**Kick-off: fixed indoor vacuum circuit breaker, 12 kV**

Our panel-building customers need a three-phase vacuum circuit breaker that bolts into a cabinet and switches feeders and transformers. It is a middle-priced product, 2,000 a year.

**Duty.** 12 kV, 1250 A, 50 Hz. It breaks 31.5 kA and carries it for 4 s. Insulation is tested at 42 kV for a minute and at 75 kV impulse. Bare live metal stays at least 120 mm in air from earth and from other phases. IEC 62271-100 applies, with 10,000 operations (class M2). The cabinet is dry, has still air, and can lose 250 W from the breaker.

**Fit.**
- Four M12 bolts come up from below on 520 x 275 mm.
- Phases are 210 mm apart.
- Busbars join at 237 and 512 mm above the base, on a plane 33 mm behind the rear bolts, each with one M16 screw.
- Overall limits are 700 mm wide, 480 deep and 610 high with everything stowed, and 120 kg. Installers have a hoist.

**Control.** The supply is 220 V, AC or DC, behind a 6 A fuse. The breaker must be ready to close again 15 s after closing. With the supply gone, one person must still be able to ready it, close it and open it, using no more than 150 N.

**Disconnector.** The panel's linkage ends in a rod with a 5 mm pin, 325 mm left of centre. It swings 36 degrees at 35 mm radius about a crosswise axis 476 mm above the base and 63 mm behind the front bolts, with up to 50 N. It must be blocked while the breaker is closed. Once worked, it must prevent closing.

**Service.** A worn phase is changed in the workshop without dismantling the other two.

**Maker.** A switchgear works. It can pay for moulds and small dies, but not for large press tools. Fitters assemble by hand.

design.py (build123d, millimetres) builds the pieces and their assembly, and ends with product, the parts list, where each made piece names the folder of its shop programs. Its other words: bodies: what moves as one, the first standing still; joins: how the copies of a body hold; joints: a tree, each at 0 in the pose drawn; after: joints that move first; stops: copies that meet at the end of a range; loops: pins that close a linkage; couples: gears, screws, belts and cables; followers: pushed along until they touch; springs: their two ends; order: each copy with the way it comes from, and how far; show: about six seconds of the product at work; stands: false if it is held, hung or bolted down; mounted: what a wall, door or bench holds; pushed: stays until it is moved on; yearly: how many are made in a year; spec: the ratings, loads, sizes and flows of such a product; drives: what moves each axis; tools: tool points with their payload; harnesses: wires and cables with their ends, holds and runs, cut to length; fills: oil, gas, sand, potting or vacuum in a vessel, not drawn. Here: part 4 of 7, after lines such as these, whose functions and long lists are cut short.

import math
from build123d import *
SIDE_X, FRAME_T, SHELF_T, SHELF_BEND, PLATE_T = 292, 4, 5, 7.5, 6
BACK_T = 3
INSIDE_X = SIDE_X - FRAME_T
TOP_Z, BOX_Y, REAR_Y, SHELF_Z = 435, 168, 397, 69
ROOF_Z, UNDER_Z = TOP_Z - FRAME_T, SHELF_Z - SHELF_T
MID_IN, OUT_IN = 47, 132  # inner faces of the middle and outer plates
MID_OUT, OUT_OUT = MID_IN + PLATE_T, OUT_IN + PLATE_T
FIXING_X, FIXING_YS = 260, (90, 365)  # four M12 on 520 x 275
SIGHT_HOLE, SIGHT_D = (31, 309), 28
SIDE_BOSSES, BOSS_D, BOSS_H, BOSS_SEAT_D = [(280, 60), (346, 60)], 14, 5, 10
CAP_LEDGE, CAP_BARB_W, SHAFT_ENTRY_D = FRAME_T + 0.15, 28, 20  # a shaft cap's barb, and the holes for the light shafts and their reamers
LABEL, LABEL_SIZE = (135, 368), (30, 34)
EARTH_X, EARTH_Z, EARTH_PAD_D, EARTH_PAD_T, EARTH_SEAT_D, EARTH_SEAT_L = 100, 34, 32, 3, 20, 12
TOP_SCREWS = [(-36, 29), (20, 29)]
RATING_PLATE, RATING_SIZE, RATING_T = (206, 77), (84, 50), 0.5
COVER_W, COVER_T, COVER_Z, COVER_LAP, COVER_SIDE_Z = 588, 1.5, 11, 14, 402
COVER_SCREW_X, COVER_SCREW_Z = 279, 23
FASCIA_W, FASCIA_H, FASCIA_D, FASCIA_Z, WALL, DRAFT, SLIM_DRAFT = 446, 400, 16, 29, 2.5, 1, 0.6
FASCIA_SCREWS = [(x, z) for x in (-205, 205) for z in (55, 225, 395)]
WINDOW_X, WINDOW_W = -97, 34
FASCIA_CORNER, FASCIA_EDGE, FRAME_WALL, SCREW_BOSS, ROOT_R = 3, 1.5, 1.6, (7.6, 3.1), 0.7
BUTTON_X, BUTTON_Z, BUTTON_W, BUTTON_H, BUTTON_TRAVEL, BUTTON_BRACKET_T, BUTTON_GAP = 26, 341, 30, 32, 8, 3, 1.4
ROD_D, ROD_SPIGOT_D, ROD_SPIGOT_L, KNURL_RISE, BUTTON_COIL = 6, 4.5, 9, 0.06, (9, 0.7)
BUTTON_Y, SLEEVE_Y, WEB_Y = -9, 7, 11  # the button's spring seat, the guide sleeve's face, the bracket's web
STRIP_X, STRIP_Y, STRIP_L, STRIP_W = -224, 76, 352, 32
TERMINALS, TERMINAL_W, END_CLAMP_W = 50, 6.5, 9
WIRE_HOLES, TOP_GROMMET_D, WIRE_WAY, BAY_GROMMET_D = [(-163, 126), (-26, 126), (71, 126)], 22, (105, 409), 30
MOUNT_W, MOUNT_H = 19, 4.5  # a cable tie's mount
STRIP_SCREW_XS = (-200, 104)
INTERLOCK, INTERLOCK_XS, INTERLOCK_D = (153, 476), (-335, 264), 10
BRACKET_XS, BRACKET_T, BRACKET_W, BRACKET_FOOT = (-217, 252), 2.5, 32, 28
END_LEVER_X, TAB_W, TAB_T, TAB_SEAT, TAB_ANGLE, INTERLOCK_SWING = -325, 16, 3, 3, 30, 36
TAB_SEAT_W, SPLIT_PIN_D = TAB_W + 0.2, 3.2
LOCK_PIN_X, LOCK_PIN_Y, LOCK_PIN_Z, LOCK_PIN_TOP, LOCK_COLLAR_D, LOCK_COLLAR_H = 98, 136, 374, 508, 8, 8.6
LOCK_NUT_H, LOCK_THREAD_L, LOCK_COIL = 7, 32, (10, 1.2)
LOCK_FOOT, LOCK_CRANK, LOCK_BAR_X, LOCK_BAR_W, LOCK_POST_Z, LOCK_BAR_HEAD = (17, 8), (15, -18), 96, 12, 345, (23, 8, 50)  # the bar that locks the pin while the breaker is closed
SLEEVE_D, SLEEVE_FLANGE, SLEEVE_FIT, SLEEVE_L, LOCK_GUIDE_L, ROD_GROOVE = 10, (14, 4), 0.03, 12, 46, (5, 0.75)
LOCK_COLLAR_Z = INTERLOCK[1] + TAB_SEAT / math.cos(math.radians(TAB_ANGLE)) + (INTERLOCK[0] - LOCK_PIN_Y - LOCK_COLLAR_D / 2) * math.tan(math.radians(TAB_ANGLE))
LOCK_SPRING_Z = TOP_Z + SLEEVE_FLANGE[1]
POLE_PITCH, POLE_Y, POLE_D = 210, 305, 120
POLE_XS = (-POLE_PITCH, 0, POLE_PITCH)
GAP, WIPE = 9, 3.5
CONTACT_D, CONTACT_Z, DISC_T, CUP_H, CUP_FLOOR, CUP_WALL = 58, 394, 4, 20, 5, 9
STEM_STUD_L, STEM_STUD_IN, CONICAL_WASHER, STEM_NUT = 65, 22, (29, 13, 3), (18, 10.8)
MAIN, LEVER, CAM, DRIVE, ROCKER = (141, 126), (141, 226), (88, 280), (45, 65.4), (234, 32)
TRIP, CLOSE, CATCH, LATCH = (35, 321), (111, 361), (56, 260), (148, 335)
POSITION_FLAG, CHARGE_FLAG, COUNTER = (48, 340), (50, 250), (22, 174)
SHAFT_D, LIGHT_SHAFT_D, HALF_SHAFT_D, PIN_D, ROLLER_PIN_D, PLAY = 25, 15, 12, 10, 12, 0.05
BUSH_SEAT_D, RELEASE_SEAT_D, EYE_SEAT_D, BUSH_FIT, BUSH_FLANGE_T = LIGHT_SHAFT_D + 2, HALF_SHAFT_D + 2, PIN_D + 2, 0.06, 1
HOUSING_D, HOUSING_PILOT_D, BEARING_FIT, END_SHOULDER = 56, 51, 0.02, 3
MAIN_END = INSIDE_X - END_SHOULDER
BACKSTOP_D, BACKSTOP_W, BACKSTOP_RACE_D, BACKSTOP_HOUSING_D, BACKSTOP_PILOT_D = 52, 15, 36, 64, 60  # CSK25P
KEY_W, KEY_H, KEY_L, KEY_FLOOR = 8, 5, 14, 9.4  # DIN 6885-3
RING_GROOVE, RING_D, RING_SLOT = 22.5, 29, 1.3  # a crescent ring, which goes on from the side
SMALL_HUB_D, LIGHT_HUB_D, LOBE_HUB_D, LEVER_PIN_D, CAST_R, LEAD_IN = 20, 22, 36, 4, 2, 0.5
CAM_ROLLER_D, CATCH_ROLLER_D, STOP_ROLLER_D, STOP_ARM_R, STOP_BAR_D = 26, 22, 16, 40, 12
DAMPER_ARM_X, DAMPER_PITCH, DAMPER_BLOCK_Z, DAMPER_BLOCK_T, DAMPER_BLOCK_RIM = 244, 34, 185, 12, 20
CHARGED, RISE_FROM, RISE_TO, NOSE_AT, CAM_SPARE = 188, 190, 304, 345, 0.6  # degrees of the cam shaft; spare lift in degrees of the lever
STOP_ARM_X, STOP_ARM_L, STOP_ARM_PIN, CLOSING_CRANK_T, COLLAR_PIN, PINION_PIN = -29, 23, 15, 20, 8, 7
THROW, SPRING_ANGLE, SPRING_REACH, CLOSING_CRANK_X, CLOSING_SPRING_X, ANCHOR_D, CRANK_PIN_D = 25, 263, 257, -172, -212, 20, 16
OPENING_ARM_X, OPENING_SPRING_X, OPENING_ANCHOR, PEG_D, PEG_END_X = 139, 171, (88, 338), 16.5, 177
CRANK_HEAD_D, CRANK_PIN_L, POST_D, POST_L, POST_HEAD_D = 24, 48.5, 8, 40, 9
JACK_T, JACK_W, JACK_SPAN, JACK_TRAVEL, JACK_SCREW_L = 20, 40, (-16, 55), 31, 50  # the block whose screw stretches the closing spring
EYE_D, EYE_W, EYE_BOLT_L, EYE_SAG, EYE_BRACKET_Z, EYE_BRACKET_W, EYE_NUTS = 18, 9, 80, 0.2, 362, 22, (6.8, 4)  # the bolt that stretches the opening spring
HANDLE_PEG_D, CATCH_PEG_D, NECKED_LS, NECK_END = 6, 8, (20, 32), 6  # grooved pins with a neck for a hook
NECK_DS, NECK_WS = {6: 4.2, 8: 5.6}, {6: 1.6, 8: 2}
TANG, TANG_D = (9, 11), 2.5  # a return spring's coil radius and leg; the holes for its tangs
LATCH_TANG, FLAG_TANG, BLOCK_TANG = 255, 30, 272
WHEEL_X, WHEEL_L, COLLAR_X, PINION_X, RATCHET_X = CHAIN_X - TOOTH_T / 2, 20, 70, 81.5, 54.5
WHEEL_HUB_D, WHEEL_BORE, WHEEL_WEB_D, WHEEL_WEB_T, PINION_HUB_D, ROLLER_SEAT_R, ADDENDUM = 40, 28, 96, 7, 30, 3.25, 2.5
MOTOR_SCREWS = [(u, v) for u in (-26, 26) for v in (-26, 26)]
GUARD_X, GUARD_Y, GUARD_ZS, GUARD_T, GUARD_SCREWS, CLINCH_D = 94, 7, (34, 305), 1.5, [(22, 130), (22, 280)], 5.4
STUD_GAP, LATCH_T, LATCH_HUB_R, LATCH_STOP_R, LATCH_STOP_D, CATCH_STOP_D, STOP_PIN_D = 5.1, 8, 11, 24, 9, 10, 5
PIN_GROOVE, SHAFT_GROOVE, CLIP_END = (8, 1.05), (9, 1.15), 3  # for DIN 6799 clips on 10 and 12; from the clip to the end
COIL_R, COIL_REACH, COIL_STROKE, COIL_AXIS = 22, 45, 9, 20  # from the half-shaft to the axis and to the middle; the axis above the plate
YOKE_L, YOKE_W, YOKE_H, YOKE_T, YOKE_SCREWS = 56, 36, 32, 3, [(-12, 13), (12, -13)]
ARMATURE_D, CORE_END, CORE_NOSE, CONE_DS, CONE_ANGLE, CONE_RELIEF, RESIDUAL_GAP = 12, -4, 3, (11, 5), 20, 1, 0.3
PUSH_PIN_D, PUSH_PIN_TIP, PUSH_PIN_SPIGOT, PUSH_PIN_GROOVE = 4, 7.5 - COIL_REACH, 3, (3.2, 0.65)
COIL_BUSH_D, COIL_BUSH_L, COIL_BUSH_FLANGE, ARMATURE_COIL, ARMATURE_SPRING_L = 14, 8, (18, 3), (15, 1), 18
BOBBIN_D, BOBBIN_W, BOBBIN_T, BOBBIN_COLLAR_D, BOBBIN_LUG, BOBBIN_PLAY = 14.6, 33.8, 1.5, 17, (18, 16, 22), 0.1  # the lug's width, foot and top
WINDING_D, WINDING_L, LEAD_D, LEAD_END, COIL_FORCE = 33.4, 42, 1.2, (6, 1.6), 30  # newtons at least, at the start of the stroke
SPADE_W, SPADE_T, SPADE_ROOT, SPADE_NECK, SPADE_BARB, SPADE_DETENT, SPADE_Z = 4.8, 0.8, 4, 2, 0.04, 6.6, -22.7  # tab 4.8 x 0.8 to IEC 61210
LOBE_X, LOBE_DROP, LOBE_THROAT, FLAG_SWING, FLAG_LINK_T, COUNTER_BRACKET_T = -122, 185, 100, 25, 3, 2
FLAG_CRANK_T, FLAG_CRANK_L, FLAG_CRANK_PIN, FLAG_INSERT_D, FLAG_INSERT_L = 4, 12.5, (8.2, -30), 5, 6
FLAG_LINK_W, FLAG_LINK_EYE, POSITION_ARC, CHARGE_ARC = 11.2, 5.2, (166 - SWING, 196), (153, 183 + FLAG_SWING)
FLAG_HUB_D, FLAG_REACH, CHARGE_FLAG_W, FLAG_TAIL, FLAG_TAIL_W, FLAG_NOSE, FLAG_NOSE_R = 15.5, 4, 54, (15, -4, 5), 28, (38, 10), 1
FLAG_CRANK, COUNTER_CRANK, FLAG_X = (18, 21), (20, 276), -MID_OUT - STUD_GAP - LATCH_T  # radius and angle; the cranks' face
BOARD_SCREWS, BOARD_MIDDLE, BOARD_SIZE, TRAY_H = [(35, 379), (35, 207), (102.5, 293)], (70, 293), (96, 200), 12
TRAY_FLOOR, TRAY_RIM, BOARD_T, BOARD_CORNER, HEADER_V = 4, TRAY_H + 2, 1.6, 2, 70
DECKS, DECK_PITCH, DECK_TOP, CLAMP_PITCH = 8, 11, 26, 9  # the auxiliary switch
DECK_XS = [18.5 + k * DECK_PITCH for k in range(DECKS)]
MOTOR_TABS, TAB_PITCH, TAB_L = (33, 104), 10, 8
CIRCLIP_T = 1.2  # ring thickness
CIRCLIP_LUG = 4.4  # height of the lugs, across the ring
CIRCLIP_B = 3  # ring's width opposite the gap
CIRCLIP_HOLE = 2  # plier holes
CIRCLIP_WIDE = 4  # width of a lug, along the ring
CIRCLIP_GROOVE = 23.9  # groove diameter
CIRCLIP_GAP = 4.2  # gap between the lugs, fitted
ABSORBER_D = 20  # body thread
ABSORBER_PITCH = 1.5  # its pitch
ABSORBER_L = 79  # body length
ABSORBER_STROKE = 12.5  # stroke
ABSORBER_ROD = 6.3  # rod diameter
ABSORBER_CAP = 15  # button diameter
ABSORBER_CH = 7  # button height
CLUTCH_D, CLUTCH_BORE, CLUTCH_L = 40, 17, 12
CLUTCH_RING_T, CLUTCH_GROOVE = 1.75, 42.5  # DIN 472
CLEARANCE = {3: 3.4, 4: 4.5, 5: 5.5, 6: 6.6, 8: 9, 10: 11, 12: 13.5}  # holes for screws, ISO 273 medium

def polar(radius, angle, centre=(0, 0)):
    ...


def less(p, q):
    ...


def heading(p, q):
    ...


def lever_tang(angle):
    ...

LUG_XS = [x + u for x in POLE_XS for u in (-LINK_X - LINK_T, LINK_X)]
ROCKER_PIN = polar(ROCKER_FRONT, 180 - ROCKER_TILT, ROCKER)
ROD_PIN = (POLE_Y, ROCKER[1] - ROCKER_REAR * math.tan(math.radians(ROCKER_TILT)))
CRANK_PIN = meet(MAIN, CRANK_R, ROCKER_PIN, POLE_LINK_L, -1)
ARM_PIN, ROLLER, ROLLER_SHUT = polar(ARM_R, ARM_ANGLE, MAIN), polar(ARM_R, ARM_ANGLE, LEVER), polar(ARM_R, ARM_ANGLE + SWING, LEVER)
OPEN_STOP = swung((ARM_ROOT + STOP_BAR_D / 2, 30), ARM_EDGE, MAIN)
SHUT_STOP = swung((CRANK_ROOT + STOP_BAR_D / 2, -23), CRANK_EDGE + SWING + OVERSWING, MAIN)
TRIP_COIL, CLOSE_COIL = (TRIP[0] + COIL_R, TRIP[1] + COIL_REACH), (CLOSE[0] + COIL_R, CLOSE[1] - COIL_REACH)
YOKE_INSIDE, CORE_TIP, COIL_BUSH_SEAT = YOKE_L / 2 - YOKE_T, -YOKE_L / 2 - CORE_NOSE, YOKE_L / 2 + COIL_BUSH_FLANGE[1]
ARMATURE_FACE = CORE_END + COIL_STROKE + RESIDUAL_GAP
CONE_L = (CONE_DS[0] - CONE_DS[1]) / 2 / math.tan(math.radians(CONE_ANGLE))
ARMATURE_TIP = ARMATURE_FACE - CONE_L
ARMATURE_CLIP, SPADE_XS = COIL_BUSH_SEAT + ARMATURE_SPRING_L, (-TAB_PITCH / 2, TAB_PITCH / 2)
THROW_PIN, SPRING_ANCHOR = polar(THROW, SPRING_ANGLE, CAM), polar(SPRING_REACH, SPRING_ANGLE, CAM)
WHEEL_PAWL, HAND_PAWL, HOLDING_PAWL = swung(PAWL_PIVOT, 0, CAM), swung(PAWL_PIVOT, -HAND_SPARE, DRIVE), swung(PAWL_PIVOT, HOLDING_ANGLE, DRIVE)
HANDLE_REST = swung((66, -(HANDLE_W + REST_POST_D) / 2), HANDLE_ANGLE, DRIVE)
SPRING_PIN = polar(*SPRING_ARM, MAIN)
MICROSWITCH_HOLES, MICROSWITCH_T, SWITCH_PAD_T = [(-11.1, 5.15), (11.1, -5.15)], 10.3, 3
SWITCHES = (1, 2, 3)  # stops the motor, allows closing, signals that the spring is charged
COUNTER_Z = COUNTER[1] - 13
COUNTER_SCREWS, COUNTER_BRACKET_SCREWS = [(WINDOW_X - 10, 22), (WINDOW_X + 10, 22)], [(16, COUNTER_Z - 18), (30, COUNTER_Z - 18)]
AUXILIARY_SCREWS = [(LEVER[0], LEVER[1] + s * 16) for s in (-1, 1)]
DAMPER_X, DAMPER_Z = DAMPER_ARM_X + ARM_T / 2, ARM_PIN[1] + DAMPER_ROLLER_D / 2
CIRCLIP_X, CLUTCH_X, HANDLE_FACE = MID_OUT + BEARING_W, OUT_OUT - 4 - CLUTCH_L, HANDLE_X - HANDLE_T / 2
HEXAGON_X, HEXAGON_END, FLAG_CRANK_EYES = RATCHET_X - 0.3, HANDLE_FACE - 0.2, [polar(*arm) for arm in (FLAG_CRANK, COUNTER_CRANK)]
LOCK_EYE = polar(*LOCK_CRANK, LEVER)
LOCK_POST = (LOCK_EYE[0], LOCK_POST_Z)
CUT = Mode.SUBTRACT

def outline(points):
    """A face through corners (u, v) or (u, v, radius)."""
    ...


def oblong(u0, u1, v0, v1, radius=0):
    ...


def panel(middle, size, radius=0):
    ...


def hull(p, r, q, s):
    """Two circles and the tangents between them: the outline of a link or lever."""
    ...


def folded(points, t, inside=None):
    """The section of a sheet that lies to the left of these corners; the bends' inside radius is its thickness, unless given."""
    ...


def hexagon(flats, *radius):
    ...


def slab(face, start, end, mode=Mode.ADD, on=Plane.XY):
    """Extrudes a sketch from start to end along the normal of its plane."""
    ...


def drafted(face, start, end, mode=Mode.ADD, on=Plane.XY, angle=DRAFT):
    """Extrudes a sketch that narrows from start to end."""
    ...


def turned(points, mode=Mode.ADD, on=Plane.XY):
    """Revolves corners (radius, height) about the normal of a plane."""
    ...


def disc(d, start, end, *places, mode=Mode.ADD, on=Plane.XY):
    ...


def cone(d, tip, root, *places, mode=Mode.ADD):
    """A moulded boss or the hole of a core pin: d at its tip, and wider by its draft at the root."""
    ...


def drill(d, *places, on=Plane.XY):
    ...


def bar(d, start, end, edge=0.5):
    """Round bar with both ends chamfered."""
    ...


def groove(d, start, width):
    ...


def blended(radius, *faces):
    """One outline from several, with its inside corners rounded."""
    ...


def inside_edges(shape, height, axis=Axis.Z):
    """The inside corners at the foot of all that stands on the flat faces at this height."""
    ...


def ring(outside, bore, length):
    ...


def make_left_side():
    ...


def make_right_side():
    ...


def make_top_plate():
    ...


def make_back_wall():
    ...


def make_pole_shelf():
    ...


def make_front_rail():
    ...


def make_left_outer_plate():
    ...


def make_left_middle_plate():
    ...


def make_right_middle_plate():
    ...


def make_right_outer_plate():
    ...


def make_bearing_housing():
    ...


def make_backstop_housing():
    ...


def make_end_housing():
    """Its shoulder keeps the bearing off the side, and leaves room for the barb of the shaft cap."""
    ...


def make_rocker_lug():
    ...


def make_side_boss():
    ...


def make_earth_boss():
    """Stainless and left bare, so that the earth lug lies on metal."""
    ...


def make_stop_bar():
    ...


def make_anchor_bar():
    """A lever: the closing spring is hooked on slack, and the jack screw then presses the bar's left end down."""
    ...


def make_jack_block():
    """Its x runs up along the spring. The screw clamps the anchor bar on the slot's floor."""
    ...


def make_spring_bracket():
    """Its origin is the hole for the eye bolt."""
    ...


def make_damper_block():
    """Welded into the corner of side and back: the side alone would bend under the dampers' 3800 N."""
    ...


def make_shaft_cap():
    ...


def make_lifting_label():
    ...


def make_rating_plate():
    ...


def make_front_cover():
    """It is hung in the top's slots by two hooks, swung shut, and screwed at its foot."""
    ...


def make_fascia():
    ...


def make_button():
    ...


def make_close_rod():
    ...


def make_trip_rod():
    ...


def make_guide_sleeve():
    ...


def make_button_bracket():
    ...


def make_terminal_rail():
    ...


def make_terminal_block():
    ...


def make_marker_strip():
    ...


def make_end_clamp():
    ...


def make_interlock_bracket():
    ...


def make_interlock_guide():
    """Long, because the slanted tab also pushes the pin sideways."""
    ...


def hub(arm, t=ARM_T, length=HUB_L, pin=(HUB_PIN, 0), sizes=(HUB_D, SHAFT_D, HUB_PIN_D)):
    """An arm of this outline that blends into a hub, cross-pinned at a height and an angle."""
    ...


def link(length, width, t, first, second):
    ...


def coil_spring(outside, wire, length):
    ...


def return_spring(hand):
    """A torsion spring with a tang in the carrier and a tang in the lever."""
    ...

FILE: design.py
# ---- Trip and closing solenoids: the origin is the middle of the yoke, and they push toward -z
def make_coil_yoke():
    """It carries the flux from the core round to the armature."""
    half, foot, top = YOKE_L / 2, -COIL_AXIS, YOKE_H - COIL_AXIS
    with BuildPart() as part:
        slab(folded([(top, half), (foot, half), (foot, -half), (top, -half)], YOKE_T), -YOKE_W / 2, YOKE_W / 2, on=Plane.YZ)
        disc(PIN_D, -half, 0, mode=CUT)
        disc(COIL_BUSH_D, 0, half, mode=CUT)
        drill(4, *[(-u, v) for u, v in YOKE_SCREWS], on=Plane.XZ)  # M4
    return part.part


def make_coil_core():
    """Its hollow cone draws the armature from far off."""
    (mouth, throat), floor = [d / 2 for d in CONE_DS], CORE_END - CONE_L - CONE_RELIEF
    with BuildPart() as part:
        disc(ARMATURE_D, -YOKE_INSIDE, CORE_END)
        bar(PIN_D - PLAY, CORE_TIP, 1 - YOKE_INSIDE)
        groove(PIN_GROOVE[0], -YOKE_L / 2 - PIN_GROOVE[1], PIN_GROOVE[1])
        drill(PUSH_PIN_D + 0.2)
        turned([(0, floor), (throat, floor), (throat, CORE_END - CONE_L), (mouth, CORE_END), (0, CORE_END)], CUT)
    return part.part


def make_armature():
    r, face, end, seat = ARMATURE_D / 2 - PLAY, ARMATURE_FACE, ARMATURE_CLIP + CLIP_END, PUSH_PIN_SPIGOT / 2
    floor = ARMATURE_TIP + ROD_SPIGOT_L + 1
    with BuildPart() as part:
        turned([(0, ARMATURE_TIP), (CONE_DS[1] / 2, ARMATURE_TIP), (CONE_DS[0] / 2, face), (r, face), (r, end - LEAD_IN), (r - LEAD_IN, end), (0, end)])
        groove(SHAFT_GROOVE[0], ARMATURE_CLIP - PLAY, SHAFT_GROOVE[1])
        turned([(0, ARMATURE_TIP), (seat, ARMATURE_TIP), (seat, floor), (0, floor + seat * math.tan(math.radians(20)))], CUT)
    return part.part


def make_push_pin():
    """Stainless, so that it takes no flux past the gap. Its clip stops the armature's return."""
    with BuildPart() as part:
        bar(PUSH_PIN_D - PLAY, PUSH_PIN_TIP, ARMATURE_TIP, 0.2)
        bar(PUSH_PIN_SPIGOT + KNURL_RISE, ARMATURE_TIP - 1, ARMATURE_TIP + ROD_SPIGOT_L, 0.3)  # a straight knurl, drawn at its mean size
        groove(PUSH_PIN_GROOVE[0], CORE_TIP - PUSH_PIN_GROOVE[1], PUSH_PIN_GROOVE[1])
    return part.part


def make_armature_bush():
    """It centres the bobbin and seats the spring. Its rim stops the armature short of the core, lest it stick there."""
    with BuildPart() as part:
        bar(COIL_BUSH_D + SLEEVE_FIT, COIL_BUSH_SEAT - COIL_BUSH_L, COIL_BUSH_SEAT - 1, 0.3)
        disc(COIL_BUSH_FLANGE[0], YOKE_L / 2, ARMATURE_CLIP - COIL_STROKE)
        disc(ARMATURE_COIL[0] + 0.5, COIL_BUSH_SEAT, ARMATURE_CLIP, mode=CUT)
        drill(ARMATURE_D)
    return part.part


def make_armature_spring():  # 0.9 N/mm: 3 N at rest, 11 N pulled in
    return coil_spring(*ARMATURE_COIL, ARMATURE_SPRING_L)

def make_bobbin():
    """Its square flanges lie on the yoke, so that it can't turn; a lug on one takes the two tabs."""
    half, room, end, (lug_w, lug_foot, lug_top) = BOBBIN_W / 2, WINDING_L / 2, YOKE_INSIDE - BOBBIN_PLAY, BOBBIN_LUG
    lean = BOBBIN_W * math.tan(math.radians(SLIM_DRAFT))
    with BuildPart() as part:
        slab(outline([p for s in (1, -1) for p in ((s * (half - lean), -s * half, 2), (s * half, 0), (s * (half - lean), s * half, 2))]), -room - BOBBIN_T, room + BOBBIN_T)
        slab(outline([(-lug_w / 2, lug_foot, 1), (lug_w / 2, lug_foot, 1), (lug_w / 2 - lean, lug_top, 1), (lean - lug_w / 2, lug_top, 1)]), -end, 0)
        slab(outline([p for s in (1, -1) for p in ((s * BOBBIN_W, s * (room + lean)), (0, s * room), (-s * BOBBIN_W, s * (room + lean)))]), -BOBBIN_W, BOBBIN_W, CUT, Plane.YZ)
        disc(BOBBIN_D, -room - 1, room + 1)
        for s in (-1, 1):
            cone(BOBBIN_COLLAR_D, s * end, s * (room + BOBBIN_T))
            drafted(Face(Wire.make_circle((ARMATURE_D + BOBBIN_PLAY) / 2)), CORE_END, s * end, CUT, angle=-SLIM_DRAFT)
        cone(COIL_BUSH_D + 2 * BOBBIN_PLAY, room + BOBBIN_T, end, mode=CUT)
        for x in SPADE_XS:
            slab(panel((x, SPADE_Z), (SPADE_W, SPADE_T + 0.2)), -lug_top, SPADE_ROOT - lug_top, CUT, Plane.XZ)
    return part.part


def make_coil_winding():
    """Enamelled wire under tape: 4250 ampere-turns and 105 W, until the auxiliary switch ends the pulse. Each end is skeined and led to its tab."""
    z, top, face = (LEAD_D - WINDING_L) / 2 + BOBBIN_PLAY, BOBBIN_LUG[2] + LEAD_D, SPADE_Z + SPADE_T / 2
    with BuildPart() as part:
        disc(WINDING_D, -WINDING_L / 2, WINDING_L / 2)
        drill(BOBBIN_D)
        for x in SPADE_XS:
            with BuildLine() as path:
                FilletPolyline((x, BOBBIN_D / 2, z), (x, top, z), (x, top, face), radius=LEAD_D)
            with BuildSketch(Plane(origin=(x, BOBBIN_D / 2, z), z_dir=(0, 1, 0))):
                Circle(LEAD_D / 2)
            sweep(path=path.line)
            slab(panel((x, top), LEAD_END, LEAD_D / 2), face, face + LEAD_D / 2)  # the tinned end lies across the tab's neck
    return part.part


def make_coil_tab():
    """Its origin is the top of the bobbin's lug, in which its root is pressed."""
    half, root, tip = SPADE_W / 2, SPADE_W / 2 + SPADE_BARB, SPADE_NECK + TAB_L
    side = [(root - LEAD_IN, -SPADE_ROOT), (root, LEAD_IN - SPADE_ROOT), (root, 0), (half + 0.8, 0), (half + 0.8, SPADE_NECK), (half, SPADE_NECK), (half, tip - 1), (half - 0.7, tip)]
    with BuildPart() as part:
        slab(outline(side + [(-u, v) for u, v in side[::-1]]), 0, SPADE_T)
        drill(1.4, (0, SPADE_DETENT))  # for the receptacle's detent
    return part.part


# ---- Indicators
def sector(inner, outer, start, end):
    rim, hem = [[polar(r, a) for a in (start, (start + end) / 2, end)] for r in (outer, inner)]
    return Face(Wire([Edge.make_three_point_arc(*rim), Edge.make_line(rim[2], hem[2]), Edge.make_three_point_arc(*hem[::-1]), Edge.make_line(hem[0], rim[0])]))


def flag_shell(r, arc, web, rim):
    """A piece of a drum that stands on a web at one end."""
    floor = web + math.copysign(WALL, rim - web)
    lean = abs(rim - web) * math.tan(math.radians(1.2))
    drafted(sector(6, r, *arc), web, rim, angle=SLIM_DRAFT)
    turned([(0, floor), (r - WALL - 0.5, floor, 1), (r - WALL - 0.5 + lean, rim), (0, rim)], CUT)


def make_position_flag():
    eye = polar(*FLAG_CRANK)
    with BuildPart() as part:
        flag_shell(POSITION_FLAG[0] + FLAG_REACH, POSITION_ARC, LATCH_T, WINDOW_X - WINDOW_W / 2 - 1 - FLAG_X)
        drafted(hull((0, 0), FLAG_HUB_D / 2 + 1, eye, 6), LATCH_T, LATCH_T - WALL)
        cone(FLAG_HUB_D, 0, LATCH_T)
        cone(2 * FLAG_INSERT_D, 0, LATCH_T, eye)
        fillet(inside_edges(part.part, LATCH_T - WALL), ROOT_R)
        cone(PIN_D + 0.1, LATCH_T, 0, mode=CUT)
        disc(FLAG_INSERT_D, 0, FLAG_INSERT_L, eye, mode=CUT)  # a knurled insert M4 is moulded in
        cone(4, FLAG_INSERT_L, LATCH_T, eye, mode=CUT)
    return part.part


def make_charge_flag():
    """Its tail rides on the snail with a nose, and presses the microswitches until the spring is charged."""
    (near, low, high), far, apex = FLAG_TAIL, FLAG_NOSE[0] + FLAG_NOSE_R, FLAG_NOSE[1] + FLAG_NOSE_R / math.tan(math.radians(22.5))
    foot = far - apex + high
    with BuildPart() as part:
        flag_shell(CHARGE_FLAG[0] + FLAG_REACH, CHARGE_ARC, 0, CHARGE_FLAG_W)
        slab(hull((0, 0), FLAG_HUB_D / 2 + 1.5, (near + 1, 3.5), 6.3), 0, WALL)
        cone(FLAG_HUB_D, LATCH_T, 0)
        fillet(inside_edges(part.part, WALL), ROOT_R)
        drafted(outline([(near, low, 1), (far, low, 1), (far, apex, FLAG_NOSE_R), (foot, high, 2), (near, high, 1)]), 0, FLAG_TAIL_W, angle=SLIM_DRAFT)
        with BuildPart(mode=CUT):
            drafted(outline([(near + 2, low + 2, 1.2), (far - 2, low + 2, 1.2), (far - 2, apex - 4.8, 1.2), (foot + 0.8, high - 2, 2), (near + 2, high - 2, 1.2)]), FLAG_TAIL_W, WALL)
            fillet(edges().group_by(Axis.Z)[0], ROOT_R)
        cone(PIN_D + 0.1, 0, LATCH_T, mode=CUT)
        drill(TANG_D, lever_tang(FLAG_TANG))
    return part.part


def make_flag_spring():
    return return_spring(-1)


def light_crank(eyes, pin):
    with BuildPart() as part:
        arms = blended(CAST_R, Face(Wire.make_circle(LIGHT_HUB_D / 2 + 0.5)), *[hull((0, 0), 9, eye, 5) for eye in eyes])
        hub(arms, FLAG_CRANK_T, FLAG_CRANK_L, pin, (LIGHT_HUB_D, LIGHT_SHAFT_D, LEVER_PIN_D))
        drill(4, *eyes)  # M4
    return part.part


def make_flag_crank():
    return light_crank(FLAG_CRANK_EYES, FLAG_CRANK_PIN)


def make_flag_link():
    return link(math.dist(LEVER, POSITION_FLAG), FLAG_LINK_W, FLAG_LINK_T, FLAG_LINK_EYE, FLAG_LINK_EYE)


def make_counter_link():
    return link(math.dist(LEVER, COUNTER), FLAG_LINK_W, FLAG_LINK_T, FLAG_LINK_EYE, FLAG_LINK_EYE)


def make_counter_bracket():
    with BuildPart() as part:
        slab(folded([(OUT_IN + WINDOW_X + 18, 0), (0, 0), (0, -26)], COUNTER_BRACKET_T), -38, -8, on=Plane.XZ)
        drill(CLEARANCE[4], *[(x + OUT_IN, y) for x, y in COUNTER_SCREWS])
        drill(CLEARANCE[4], *[(y, z - COUNTER_Z) for y, z in COUNTER_BRACKET_SCREWS], on=Plane.YZ)
    return part.part


def make_counter():
    with BuildPart() as part:
        slab(oblong(-32, 14, -13, 13, 2), -21, 21)
        slab(oblong(-32, -31, -4, 4), -13, 13, CUT)
        disc(4.1, 11, 21, mode=CUT)
        disc(4, 6, 13, *[(y - COUNTER[0], x - WINDOW_X) for x, y in COUNTER_SCREWS], mode=CUT, on=Plane.XZ)
    return part.part


def make_counter_arm():
    face = FLAG_X - 4 - WINDOW_X
    with BuildPart() as part:
        disc(4, 11, face)
        slab(hull((0, 0), 5, polar(*COUNTER_CRANK), 4.5), face - 4, face)
        drill(4, polar(*COUNTER_CRANK))
    return part.part


# ---- Controls
def make_board_tray():
    places, (w, h) = [less(p, BOARD_MIDDLE) for p in BOARD_SCREWS], BOARD_SIZE
    with BuildPart() as part:
        drafted(panel((0, 0), (w + 6, h + 6), 4), TRAY_RIM, TRAY_FLOOR)
        drafted(panel((0, 0), (w + 2, h + 2), 2), TRAY_RIM, TRAY_FLOOR + 2, CUT)
        for place in places:
            turned([(0, 0), (4.2, 0), (4.3, TRAY_FLOOR + 1), (4.15, TRAY_H), (0, TRAY_H)], on=Plane(origin=place))
        for u in (0, w / 2 - 8):
            drafted(panel((u, HEADER_V + 10), (1.5, 10)), TRAY_FLOOR + 1, TRAY_H)  # they bear the board when the plug is pushed in
        fillet(inside_edges(part.part, TRAY_FLOOR + 2), ROOT_R)
        for rib in (panel((places[0][0], 0), (1.3, h)), panel((0, SIGHT_HOLE[1] - BOARD_MIDDLE[1]), (w, 1.3))):
            slab(rib, 1, TRAY_FLOOR)
        fillet(inside_edges(part.part, TRAY_FLOOR), ROOT_R)
        drill(CLEARANCE[4], *places)
    return part.part


def make_control_board():
    with BuildPart() as part:
        slab(panel((0, 0), BOARD_SIZE, BOARD_CORNER), 0, BOARD_T)
        drill(CLEARANCE[4], *[less(p, BOARD_MIDDLE) for p in BOARD_SCREWS])
    return part.part


def tab_pair(on):
    """A block with two 4.8 tabs, which stand along the normal of the plane."""
    slab(panel((0, 0), (TAB_PITCH + 8, 8), 1), -3, 0, on=on)
    for s in (-1, 1):
        slab(panel((s * TAB_PITCH / 2, 0), (SPADE_W, SPADE_T)), 0, TAB_L, on=on)


def make_motor():
    with BuildPart() as part:
        slab(oblong(-35, 35, -35, 35, 8), 0, 45)
        bar(60, 40, 116, 2)
        bar(22, 110, 120, 1)
        slab(oblong(-10, 10, 20, MOTOR_TABS[0] - 2, 1), MOTOR_TABS[1] - 6, MOTOR_TABS[1] + 6)
        tab_pair(Plane(origin=(0, *MOTOR_TABS), x_dir=(1, 0, 0), z_dir=(0, 1, 0)))
        disc(CLUTCH_BORE + 0.1, 0, 20, mode=CUT)
        disc(6, 0, 12, *MOTOR_SCREWS, mode=CUT)
    return part.part


def make_motor_shaft():
    with BuildPart() as part:
        end = CLUTCH_X - OUT_OUT
        bar(CLUTCH_BORE + 0.01, end, 20)
        slab(oblong(0, CLUTCH_BORE / 2 + 1.1, -2.5, 2.5), end + 0.5, end + CLUTCH_L - 0.5)  # its key
    return part.part


def make_absorber_body():
    high = (Align.CENTER, Align.CENTER, Align.MAX)
    with BuildPart() as body:
        Cylinder(ABSORBER_D / 2 - ABSORBER_PITCH, ABSORBER_L, align=high)
        with Locations((0, 0, -3)):
            Cylinder(ABSORBER_D / 2, ABSORBER_L - 3 - 0.4 * ABSORBER_D, align=high)
        with Locations((0, 0.37 * ABSORBER_D + 5, 0.3 * ABSORBER_D - ABSORBER_L), (0, -0.37 * ABSORBER_D - 5, 0.3 * ABSORBER_D - ABSORBER_L)):
            Box(ABSORBER_D, 10, ABSORBER_D, align=high, mode=Mode.SUBTRACT)  # spanner flats
        Cylinder(ABSORBER_ROD / 2 + 0.1, ABSORBER_STROKE + 2 * ABSORBER_ROD + 2, align=high, mode=Mode.SUBTRACT)
    return body.part


def make_absorber_rod():
    with BuildPart() as rod:
        with Locations((0, 0, -2 * ABSORBER_ROD)):
            Cylinder(ABSORBER_ROD / 2, ABSORBER_STROKE + 3 + 2 * ABSORBER_ROD, align=(Align.CENTER, Align.CENTER, Align.MIN))
        with Locations((0, 0, ABSORBER_STROKE + 3)):
            Cylinder(ABSORBER_CAP / 2, ABSORBER_CH, align=(Align.CENTER, Align.CENTER, Align.MIN))
        chamfer(rod.edges().group_by(Axis.Z)[-1], 0.3 * ABSORBER_CH)
    return rod.part


def make_sprag_clutch():
    """It grips while the motor drives, and overruns under the handle."""
    with BuildPart() as part:
        bar(CLUTCH_D, 0, CLUTCH_L)
        drill(CLUTCH_BORE)
        slab(oblong(0, CLUTCH_BORE / 2 + 1.2, -2.5, 2.5), 0, CLUTCH_L, CUT)
    return part.part


def make_backstop_race():
    """The inner ring of a bearing with sprags: the cam shaft turns forward only, so the cam can't swing back under its roller."""
    with BuildPart() as part:
        add(ring(BACKSTOP_RACE_D, SHAFT_D - 0.01, BACKSTOP_W))
        slab(oblong(-KEY_FLOOR - KEY_H - 0.1, 0, -KEY_W / 2, KEY_W / 2), 0, BACKSTOP_W, CUT)
    return part.part


def make_clutch_ring():
    r = CLUTCH_GROOVE / 2
    with BuildPart() as part:
        disc(CLUTCH_GROOVE, 0, CLUTCH_RING_T)
        drill(CLUTCH_GROOVE - 6.2, (0.8, 0))
        lugs = [polar(r - 3.2, s * 22) for s in (-1, 1)]
        disc(5.6, 0, CLUTCH_RING_T, *lugs)
        slab(outline([(0, 0), polar(2 * r, -14), polar(2 * r, 14)]), 0, CLUTCH_RING_T, CUT)
        drill(2.5, *lugs)
    return part.part


def make_auxiliary_switch():
    with BuildPart() as part:
        slab(oblong(-20, 20, -22, 22, 4), 0, 104)
        for z in DECK_XS:  # each deck has a make and a break contact, and four screw clamps
            slab(oblong(-18, 18, 18, DECK_TOP, 1), z - 4.5, z + 4.5)
        disc(4, -DECK_TOP, 6 - DECK_TOP, *[((k - 1.5) * CLAMP_PITCH, z) for z in DECK_XS for k in range(4)], mode=CUT, on=Plane.XZ)
        disc(16.1, 0, 100, mode=CUT)
        disc(4, 0, 8, *[less(p, LEVER) for p in AUXILIARY_SCREWS], mode=CUT)
    return part.part


def make_auxiliary_rotor():
    with BuildPart() as part:
        disc(16, 0.2, 100)
        slab(oblong(-5.05, 5.05, -3.02, 3.02), 0, 10, CUT)
    return part.part


def make_microswitch():
    with BuildPart() as part:
        slab(panel((0, 0), (27.8, 15.9), 1), 0, MICROSWITCH_T)
        for tab in (oblong(-9.25, -8.75, -16, -7), oblong(13, 22, 4.25, 4.75), oblong(13, 22, -1.75, -1.25)):
            slab(tab, 2.75, 7.55)
        drill(3.1, *MICROSWITCH_HOLES)
        disc(3.3, -8, -2.55, (6.3, MICROSWITCH_T / 2), mode=CUT, on=Plane.XZ)
    return part.part


def make_microswitch_plunger():
    with BuildPart() as part:
        disc(3.2, -10.75, -4.75, (6.3, MICROSWITCH_T / 2), on=Plane.XZ)
        fillet(part.edges().group_by(Axis.Y)[-1], 1)
    return part.part


def make_switch_pad():
    with BuildPart() as part:
        slab(oblong(-17, 26, -19, 8.5, 2), 0, SWITCH_PAD_T)
        drill(CLEARANCE[3], *MICROSWITCH_HOLES)
    return part.part


# ---- Standard parts
def cap_screw(d, length):
    head, key = {3: (5.5, 2.5), 4: (7, 3), 5: (8.5, 4), 6: (10, 5), 8: (13, 6), 10: (16, 8), 12: (18, 10)}[d]
    with BuildPart() as part:
        turned([(0, -length), (d / 2 - 0.5, -length), (d / 2, 0.5 - length), (d / 2, 0), (head / 2, 0), (head / 2, 0.9 * d), (head / 2 - 0.1 * d, d), (0, d)])
        slab(hexagon(key), 0.45 * d, d, CUT)
    return part.part


def pan_screw(d, length, head, height, point=0.5):
    with BuildPart() as part:
        turned([(0, -length), (max(d / 2 - point, 0.4), -length), (d / 2, point - length), (d / 2, 0), (head / 2, 0), (head / 2, height, 0.7 * height), (0, height)])
        for angle in (0, 90):
            slab(Rot(0, 0, angle) * panel((0, 0), (0.55 * head, 0.12 * head)), 0.45 * height, height, CUT)
    return part.part


def hex_bolt(d, length, flats, height):
    with BuildPart() as part:
        slab(hexagon(flats), 0, height)
        bar(d, -length, 1)
    return part.part


def nut(d, flats, height):
    with BuildPart() as part:
        slab(hexagon(flats), 0, height)
        drill(d)
    return part.part


def set_screw(d, length):
    with BuildPart() as part:
        bar(d, -length, 0)
        slab(hexagon(d / 2), 4 - d, 0, CUT)
    return part.part


def make_stem_stud():
    """Its nut is tightened with 40 N m to 17 kN, which presses the conical washer half flat."""
    with BuildPart() as part:
        bar(12, -STEM_STUD_L, 0)
    return part.part


def make_clinch_nut():
    with BuildPart() as part:
        disc(7.9, 0, 2)
        disc(CLINCH_D, -0.9, 0)
        drill(4)
    return part.part


def make_lock_nut():
    with BuildPart() as part:
        slab(hexagon(10), 0, 5.2)
        turned([(0, 5.2), (4.7, 5.2), (LOCK_COLLAR_D / 2, LOCK_NUT_H), (0, LOCK_NUT_H)])
        drill(ROD_D)
    return part.part


def split_ring(outside, bore, length, slit):
    """A spring washer pressed flat, or a slotted spring pin."""
    with BuildPart() as part:
        disc(outside, 0, length)
        drill(bore)
        slab(oblong(0, outside, -slit / 2, slit / 2), 0, length, CUT)
    return part.part


def e_clip(groove_d, outside, t):
    with BuildPart() as part:
        disc(outside, 0, t)
        drill(groove_d)
        slab(outline([(0, -0.35 * groove_d), (outside, -0.9 * groove_d), (outside, 0.9 * groove_d), (0, 0.35 * groove_d)]), 0, t, CUT)
    return part.part


def flanged_bush(bore, length):
    """Its origin is the underside of the flange."""
    with BuildPart() as part:
        disc(bore + 8, 0, BUSH_FLANGE_T)
        disc(bore + 2 + BUSH_FIT, BUSH_FLANGE_T - length, 0)
        drill(bore)
    return part.part


def grommet(hole, sheet):
    r = hole / 2
    with BuildPart() as part:
        turned([(r - 3, -3), (r - 0.8, -3), (r + 0.7, -0.5), (r + 0.7, 0), (r, 0), (r, sheet), (r + 2, sheet), (r + 2, sheet + 2, 1), (r - 3, sheet + 2, 1)])
    return part.part


def make_blind_grommet():
    with BuildPart() as part:
        add(grommet(SHAFT_ENTRY_D, FRAME_T))
        disc(SHAFT_ENTRY_D, FRAME_T, FRAME_T + 2)
    return part.part


def make_tie_mount():
    with BuildPart() as part:
        slab(panel((0, 0), (MOUNT_W, MOUNT_W), 2), 0, 1.8)
        slab(panel((0, 0), (9, 9), 1), 1.8, MOUNT_H)
        for size in ((4, 10), (10, 4)):
            slab(panel((0, 0), size), 1.8, 3.3, CUT)
    return part.part


def make_circlip_ring():
    inner = CIRCLIP_GROOVE / 2  # it sits on the groove's floor
    across = CIRCLIP_GAP / 2 + CIRCLIP_WIDE / 2  # from the middle to a plier hole
    with BuildPart() as ring:
        with BuildSketch() as flat:
            with Locations((0, 0.2 * CIRCLIP_B)):
                Circle(inner + 0.8 * CIRCLIP_B)  # off centre: the ring thins towards its lugs
            with Locations((-across, -0.6 * inner), (across, -0.6 * inner)):
                Rectangle(CIRCLIP_WIDE, inner + CIRCLIP_LUG, align=(Align.CENTER, Align.MAX))
            Circle(inner + CIRCLIP_LUG, mode=Mode.INTERSECT)
            Circle(inner, mode=Mode.SUBTRACT)
            Rectangle(CIRCLIP_GAP, inner + 2 * CIRCLIP_LUG, align=(Align.CENTER, Align.MAX), mode=Mode.SUBTRACT)
            fillet(flat.vertices(), 0.15 * CIRCLIP_B)
            down = math.sqrt((inner + CIRCLIP_LUG - CIRCLIP_HOLE) ** 2 - across**2)
            with Locations((-across, -down), (across, -down)):
                Circle(CIRCLIP_HOLE / 2, mode=Mode.SUBTRACT)  # for the pliers
        extrude(amount=CIRCLIP_T)
    return ring.part


def make_shaft_ring():
    with BuildPart() as part:
        add(ring(RING_D, RING_GROOVE, CIRCLIP_T))
        slab(oblong(5, RING_D, -RING_D, RING_D), 0, CIRCLIP_T, CUT)
    return part.part


def make_backstop_key():
    with BuildPart() as part:
        slab(oblong(-KEY_FLOOR - KEY_H, -KEY_FLOOR, -KEY_W / 2, KEY_W / 2, 0.3), 0, KEY_L)
    return part.part


def make_eye_bolt():
    """Its origin is the middle of the eye."""
    with BuildPart() as part:
        bar(8, 0, EYE_BOLT_L)
        disc(EYE_D, -EYE_W / 2, EYE_W / 2, on=Plane.XZ)
        drill(8, on=Plane.XZ)
    return part.part


def make_flag_insert():
    with BuildPart() as part:
        disc(FLAG_INSERT_D, -FLAG_INSERT_L, 0)
        drill(4)
    return part.part


def necked_pin(d, length):
    """DIN 1469: its grooved end grips in a drilled hole."""
    with BuildPart() as part:
        bar(d + 0.08, 0, 0.4 * length)
        bar(d, 1, length)
        groove(NECK_DS[d], length - NECK_END - NECK_WS[d] / 2, NECK_WS[d])
    return part.part


def make_shoulder_screw():
    with BuildPart() as part:
        bar(4, -4, 1, 0.4)
        disc(5, 0, 4)
        bar(9, 4, 8, 0.3)
        slab(hexagon(2.5), 6, 8, CUT)
    return part.part


def make_split_pin():
    """Its origin is the middle of the shaft. The eye lies in one mouth of the hole, and the legs are spread at the other."""
    mouth = math.sqrt(INTERLOCK_D**2 - SPLIT_PIN_D**2) / 2
    with BuildPart() as part:
        disc(2.9, -mouth, mouth + 0.5)
        with Locations(Location((0, 0, mouth + 2.42), (90, 0, 0))):
            Torus(2.1, 0.8)
        for s in (-1, 1):
            disc(1.4, 0, 12, on=Plane(origin=(s * 0.5, 0, 0.2 - mouth), z_dir=(s * math.sin(math.radians(40)), 0, -math.cos(math.radians(40)))))
    return part.part


# ---- Placing
def across(x, place=(0, 0), angle=0, way=1):
    """A piece's z runs across the breaker, to the right (1) or left (-1); its x points along angle."""
    return Plane(origin=(x, *place), x_dir=(0, *polar(1, angle)), z_dir=(way, 0, 0)).location


def along(x, place, angle, start=0):
    """A piece's z runs along angle in the plane at x, beginning start from place."""
    return Plane(origin=(x, *polar(start, angle, place)), x_dir=(1, 0, 0), z_dir=(0, *polar(1, angle))).location


def hooked(x, start, end):
    """A spring runs from start to end, its hooks open to the rear."""
    return along(x, start, heading(start, end)) * Rot(0, 0, math.copysign(90, end[1] - start[1]))


def facing(x, y, z):
    """A piece's z points at the operator, its y up."""
    return Location((x, y, z), (90, 0, 0))


def hanging(x, y, z):
    return Location((x, y, z), (180, 0, 0))


def in_poles(piece, z, places=((0, 0),), inverted=False):
    return [Location((x + u, POLE_Y + v, z), (180 * inverted, 0, 0)) * piece for x in POLE_XS for u, v in places]


def in_contacts(piece, depth):
    """Three fixed and three moving copies, with their origins this far behind the contact faces."""
    return in_poles(piece, CONTACT_Z + GAP + depth, inverted=True) + in_poles(piece, CONTACT_Z - depth)


def each(piece, places):
    return [place * piece for place in places]


def in_coils(piece, *places):
    """Copies for the trip solenoid, then for the closing solenoid."""
    return [coil * place * piece for coil in COIL_PLACES for place in places or [Location()]]


def wound(x, pivot, angle, way, turns):
    """The place of a return spring whose lever tang lies along angle."""
    return across(x, pivot, angle + turns * heading((0, 0), TANG), way)


COIL_PLACES = [place * Location((0, 0, COIL_AXIS), (90, 180, 0)) for place in (across(OUT_OUT, TRIP_COIL), across(MID_IN, CLOSE_COIL, 0, -1))]
STOP_ROLLER = polar(STOP_ARM_R, -CHARGED, CAM)
STUDS = [  # carrier's face, place, way
    (MID_IN, CATCH, -1),
    (-MID_IN, LATCH, 1),
    (WHEEL_X, WHEEL_PAWL, -1),
    (MID_OUT, HOLDING_PAWL, 1),
    (-MID_OUT, POSITION_FLAG, -1),
    (-OUT_IN, CHARGE_FLAG, 1),
    (OUT_IN, LATCH, -1),
]
SHORT_STUDS = [(HANDLE_FACE, HAND_PAWL, -1), (STOP_ARM_X, STOP_ROLLER, -1)]  # springs and levers sweep past their backs
BACK_NUTS = [(x - way * (WHEEL_WEB_T if x == WHEEL_X else PLATE_T), place, -way) for x, place, way in STUDS + [(MID_OUT, HANDLE_REST, 1)]]
BEARINGS = [(-MAIN_END, MAIN, 1), (MAIN_END, MAIN, -1), (-MID_OUT, MAIN, -1), (MID_OUT, MAIN, 1), (-OUT_OUT, CAM, -1), (MID_OUT, CAM, 1)]
KEEPERS = [(CLOSING_CRANK_X - CRANK_PIN_L, THROW_PIN, -1), (PEG_END_X, SPRING_PIN, 1)]
LIGHT_BUSHES = [(-MID_IN, LEVER, 1), (MID_IN, LEVER, -1)]
RELEASE_BUSHES = [(MID_IN, TRIP, -1), (OUT_IN, TRIP, -1), (-MID_IN, CLOSE, 1), (MID_IN, CLOSE, -1), (OUT_IN, CLOSE, -1), (MID_OUT, DRIVE, 1)]
LINK_PINS = [(x, p) for x in POLE_XS for p in (CRANK_PIN, ROCKER_PIN, ROCKER, ROD_PIN)] + [(0, ARM_PIN)]
EYE_BUSHES = [(x, p) for x, p in LINK_PINS if p != ROD_PIN]
LINK_SCREWS = [(FLAG_X, polar(*FLAG_CRANK, LEVER), -1), (FLAG_X, polar(*COUNTER_CRANK, LEVER), -1), (FLAG_X, polar(*FLAG_CRANK, POSITION_FLAG), -1), (FLAG_X - 4, polar(*COUNTER_CRANK, COUNTER), 1), (LOCK_BAR_X, LOCK_EYE, 1), (LOCK_BAR_X, LOCK_POST, 1)]
SWITCH_XS = [-OUT_IN + SWITCH_PAD_T + (n - 1) * MICROSWITCH_T for n in SWITCHES]
RIGHT, LEFT, FRONT, REAR, ABOVE, BELOW = (1, 0, 0), (-1, 0, 0), (0, -1, 0), (0, 1, 0), (0, 0, 1), (0, 0, -1)
WALL_Y = BOX_Y - BACK_T
TIES = {  # the copy that carries the mount, its place, the way it faces, the way of the bundle, and the number of wires
    **{name: ("Top plate-1", (x, WIRE_WAY[0], ROOF_Z), BELOW, RIGHT, wires) for name, x, wires in (("bay 1", -198, 15), ("bay 2", -105, 15), ("bay 3", -22, 11), ("middle", 22, 21), ("bay 4", 108, 33), ("bay 5", 165, 33), ("corner", 225, 2))},
    **{name: ("Back wall-1", (x, WALL_Y, z), FRONT, ABOVE, wires) for name, x, z, wires in (("switches", -105, 255, 6), ("riser", -85, 350, 6), ("decks", 205, 335, 30))},
    **{name: ("Right side-1", (INSIDE_X, DRIVE[0], z), LEFT, ABOVE, 2) for name, z in (("side", 340), ("over motor", 210))},
    "commons": ("Left outer plate-1", (-OUT_IN, 101, 187), RIGHT, REAR, 3),
}
TAB_NORMAL = 90 - TAB_ANGLE


def on_interlock(x, rise=0):
    return Plane(origin=(x, *polar(TAB_SEAT + rise, TAB_NORMAL, INTERLOCK)), x_dir=(0, *polar(1, 180 - TAB_ANGLE)), z_dir=(0, *polar(1, TAB_NORMAL))).location


def seated(seats, rise=0):
    return [across(x + way * rise, place, 0, way) for x, place, way in seats]


def make_button_spring():
    return coil_spring(*BUTTON_COIL, SLEEVE_Y - BUTTON_Y)


def make_interlock_spring():
    return coil_spring(*LOCK_COIL, LOCK_COLLAR_Z - LOCK_COLLAR_H - LOCK_SPRING_Z)


if __name__ == "__main__":
    assembly = Compound(children=[
        Pos(-SIDE_X, 0, 0) * make_left_side(),  # Left side-1
        Pos(SIDE_X, 0, 0) * make_right_side(),  # Right side-1
        Pos(0, 0, TOP_Z) * make_top_plate(),  # Top plate-1
        Pos(0, 0, 0) * make_back_wall(),  # Back wall-1
        Pos(0, 0, 0) * make_pole_shelf(),  # Pole shelf-1
        Pos(0, 0, 0) * make_front_rail(),  # Front rail-1
        across(-OUT_OUT) * make_left_outer_plate(),  # Left outer plate-1
        across(-MID_OUT) * make_left_middle_plate(),  # Left middle plate-1
        across(MID_IN) * make_right_middle_plate(),  # Right middle plate-1
        across(OUT_IN) * make_right_outer_plate(),  # Right outer plate-1
        *each(make_end_housing(), seated(BEARINGS[:2], -END_SHOULDER)),  # End housing
        *each(make_bearing_housing(), seated(BEARINGS[2:])),  # Bearing housing
        across(-MID_OUT, CAM, 0, -1) * make_backstop_housing(),  # Backstop housing-1
        *each(make_rocker_lug(), [across(x, ROCKER) for x in LUG_XS]),  # Rocker lug
        *each(make_side_boss(), seated([(s * SIDE_X, p, s) for s in (-1, 1) for p in SIDE_BOSSES])),  # Side boss
        *each(make_stop_bar(), [across(0, p) for p in (OPEN_STOP, SHUT_STOP)]),  # Stop bar

        across(-INSIDE_X, SPRING_ANCHOR) * make_anchor_bar(),  # Anchor bar-1
        across(-INSIDE_X, SPRING_ANCHOR, SPRING_ANGLE - 180) * make_jack_block(),  # Jack block-1
        along(JACK_T / 2 - INSIDE_X, SPRING_ANCHOR, SPRING_ANGLE - 180, ANCHOR_D / 2 + JACK_SCREW_L) * set_screw(10, JACK_SCREW_L),  # Jack screw-1
        Pos(OPENING_SPRING_X, OPENING_ANCHOR[0], EYE_BRACKET_Z) * make_spring_bracket(),  # Spring bracket-1
        Pos(DAMPER_X, ARM_PIN[0], DAMPER_BLOCK_Z) * make_damper_block(),  # Damper block-1
        *each(nut(12, 19, 10), [Pos(s * FIXING_X, y, FRAME_T) for s in (-1, 1) for y in FIXING_YS]),  # Weld nut
        along(EARTH_X, (REAR_Y, EARTH_Z), 0) * make_earth_boss(),  # Earth boss-1
        along(EARTH_X, (REAR_Y, EARTH_Z), 0, EARTH_PAD_T) * ring(*CONICAL_WASHER),  # Earth washer-1
        along(EARTH_X, (REAR_Y, EARTH_Z), 0, EARTH_PAD_T + CONICAL_WASHER[2]) * hex_bolt(12, 25, 18, 7.5),  # Earth bolt-1
        *each(make_shaft_cap(), seated([(-SIDE_X, MAIN, -1), (SIDE_X, MAIN, 1), (SIDE_X, CAM, 1)])),  # Shaft cap
        *each(make_lifting_label(), seated([(s * SIDE_X, LABEL, s) for s in (-1, 1)])),  # Lifting label
        Pos(*RATING_PLATE, TOP_Z) * make_rating_plate(),  # Rating plate-1
        *each(grommet(TOP_GROMMET_D, FRAME_T), [Pos(*p, ROOF_Z) for p in WIRE_HOLES]),  # Top grommet
        *each(grommet(BAY_GROMMET_D, PLATE_T), [across(x, WIRE_WAY) for x in (-OUT_OUT, -MID_OUT, MID_IN, OUT_IN)]),  # Bay grommet
        *each(make_blind_grommet(), [across(INSIDE_X, p) for p in (LEVER, CLOSE, TRIP, DRIVE)]),  # Blind grommet

        facing(0, 0, 0) * make_front_cover(),  # Front cover-1
        facing(0, 0, 0) * make_fascia(),  # Fascia-1
        *each(pan_screw(4.2, 13, 8, 3.5, 3.4), [along(x, (COVER_T, z), 0) for x, z in FASCIA_SCREWS]),  # Fascia screw
        *each(ring(12, 6.1, 1.2), [facing(s * COVER_SCREW_X, 0, COVER_SCREW_Z) for s in (-1, 1)]),  # Cover washer
        *each(cap_screw(6, 12), [facing(s * COVER_SCREW_X, -1.2, COVER_SCREW_Z) for s in (-1, 1)]),  # Cover screw
        *each(nut(6, 11, 5), [along(s * COVER_SCREW_X, (COVER_T + FRAME_T, COVER_SCREW_Z), 0) for s in (-1, 1)]),  # Cover nut
        facing(-BUTTON_X, BUTTON_Y, BUTTON_Z) * make_button(),  # Close button-1
        facing(BUTTON_X, BUTTON_Y, BUTTON_Z) * make_button(),  # Trip button-1
        along(-BUTTON_X, (BUTTON_Y, BUTTON_Z), 0) * make_close_rod(),  # Close rod-1
        along(BUTTON_X, (BUTTON_Y, BUTTON_Z), 0) * make_trip_rod(),  # Trip rod-1
        *each(make_button_spring(), [along(s * BUTTON_X, (BUTTON_Y, BUTTON_Z), 0) for s in (-1, 1)]),  # Button spring
        *each(make_guide_sleeve(), [along(s * BUTTON_X, (SLEEVE_Y, BUTTON_Z), 0) for s in (-1, 1)]),  # Guide sleeve
        hanging(LOCK_PIN_X, LOCK_PIN_Y, LOCK_SPRING_Z) * make_interlock_guide(),  # Interlock guide-1
        *each(e_clip(5, 11, 0.7), [along(s * BUTTON_X, (SLEEVE_Y, BUTTON_Z), 0, SLEEVE_L) * Rot(0, 0, -90) for s in (-1, 1)] + [hanging(LOCK_PIN_X, LOCK_PIN_Y, LOCK_SPRING_Z - LOCK_GUIDE_L) * Rot(0, 0, -90)]),  # Rod clip
        Pos(0, 0, ROOF_Z) * make_button_bracket(),  # Button bracket-1
        *each(ring(16, 8.4, 1.6), [Pos(*p, TOP_Z) for p in TOP_SCREWS]),  # Top washer
        *each(split_ring(14.8, 8.2, 2, 0.5), [Pos(*p, TOP_Z + 1.6) for p in TOP_SCREWS]),  # Top lock washer
        *each(pan_screw(8, 20, 16, 6), [Pos(*p, TOP_Z + 3.6) for p in TOP_SCREWS]),  # Top screw
        *each(nut(8, 14, 6.5), [hanging(*p, ROOF_Z - BUTTON_BRACKET_T) for p in TOP_SCREWS]),  # Top nut

        across(STRIP_X, (STRIP_Y, TOP_Z)) * make_terminal_rail(),  # Terminal rail-1
        *each(pan_screw(4, 8, 8, 3.1), [Pos(x, STRIP_Y + STRIP_W / 2, TOP_Z + 1.5) for x in STRIP_SCREW_XS]),  # Rail screw
        *each(make_terminal_block(), [across(STRIP_X + END_CLAMP_W + k * TERMINAL_W, (STRIP_Y, TOP_Z)) for k in range(TERMINALS)]),  # Terminal block
        across(STRIP_X + END_CLAMP_W, (STRIP_Y, TOP_Z)) * make_marker_strip(),  # Marker strip-1
        *each(make_end_clamp(), [across(STRIP_X + u, (STRIP_Y, TOP_Z)) for u in (0, END_CLAMP_W + TERMINALS * TERMINAL_W)]),  # End clamp
        *each(make_interlock_bracket(), [Location((x, INTERLOCK[0], TOP_Z), (0, 0, a)) for x, a in zip(BRACKET_XS, (180, 0))]),  # Interlock bracket
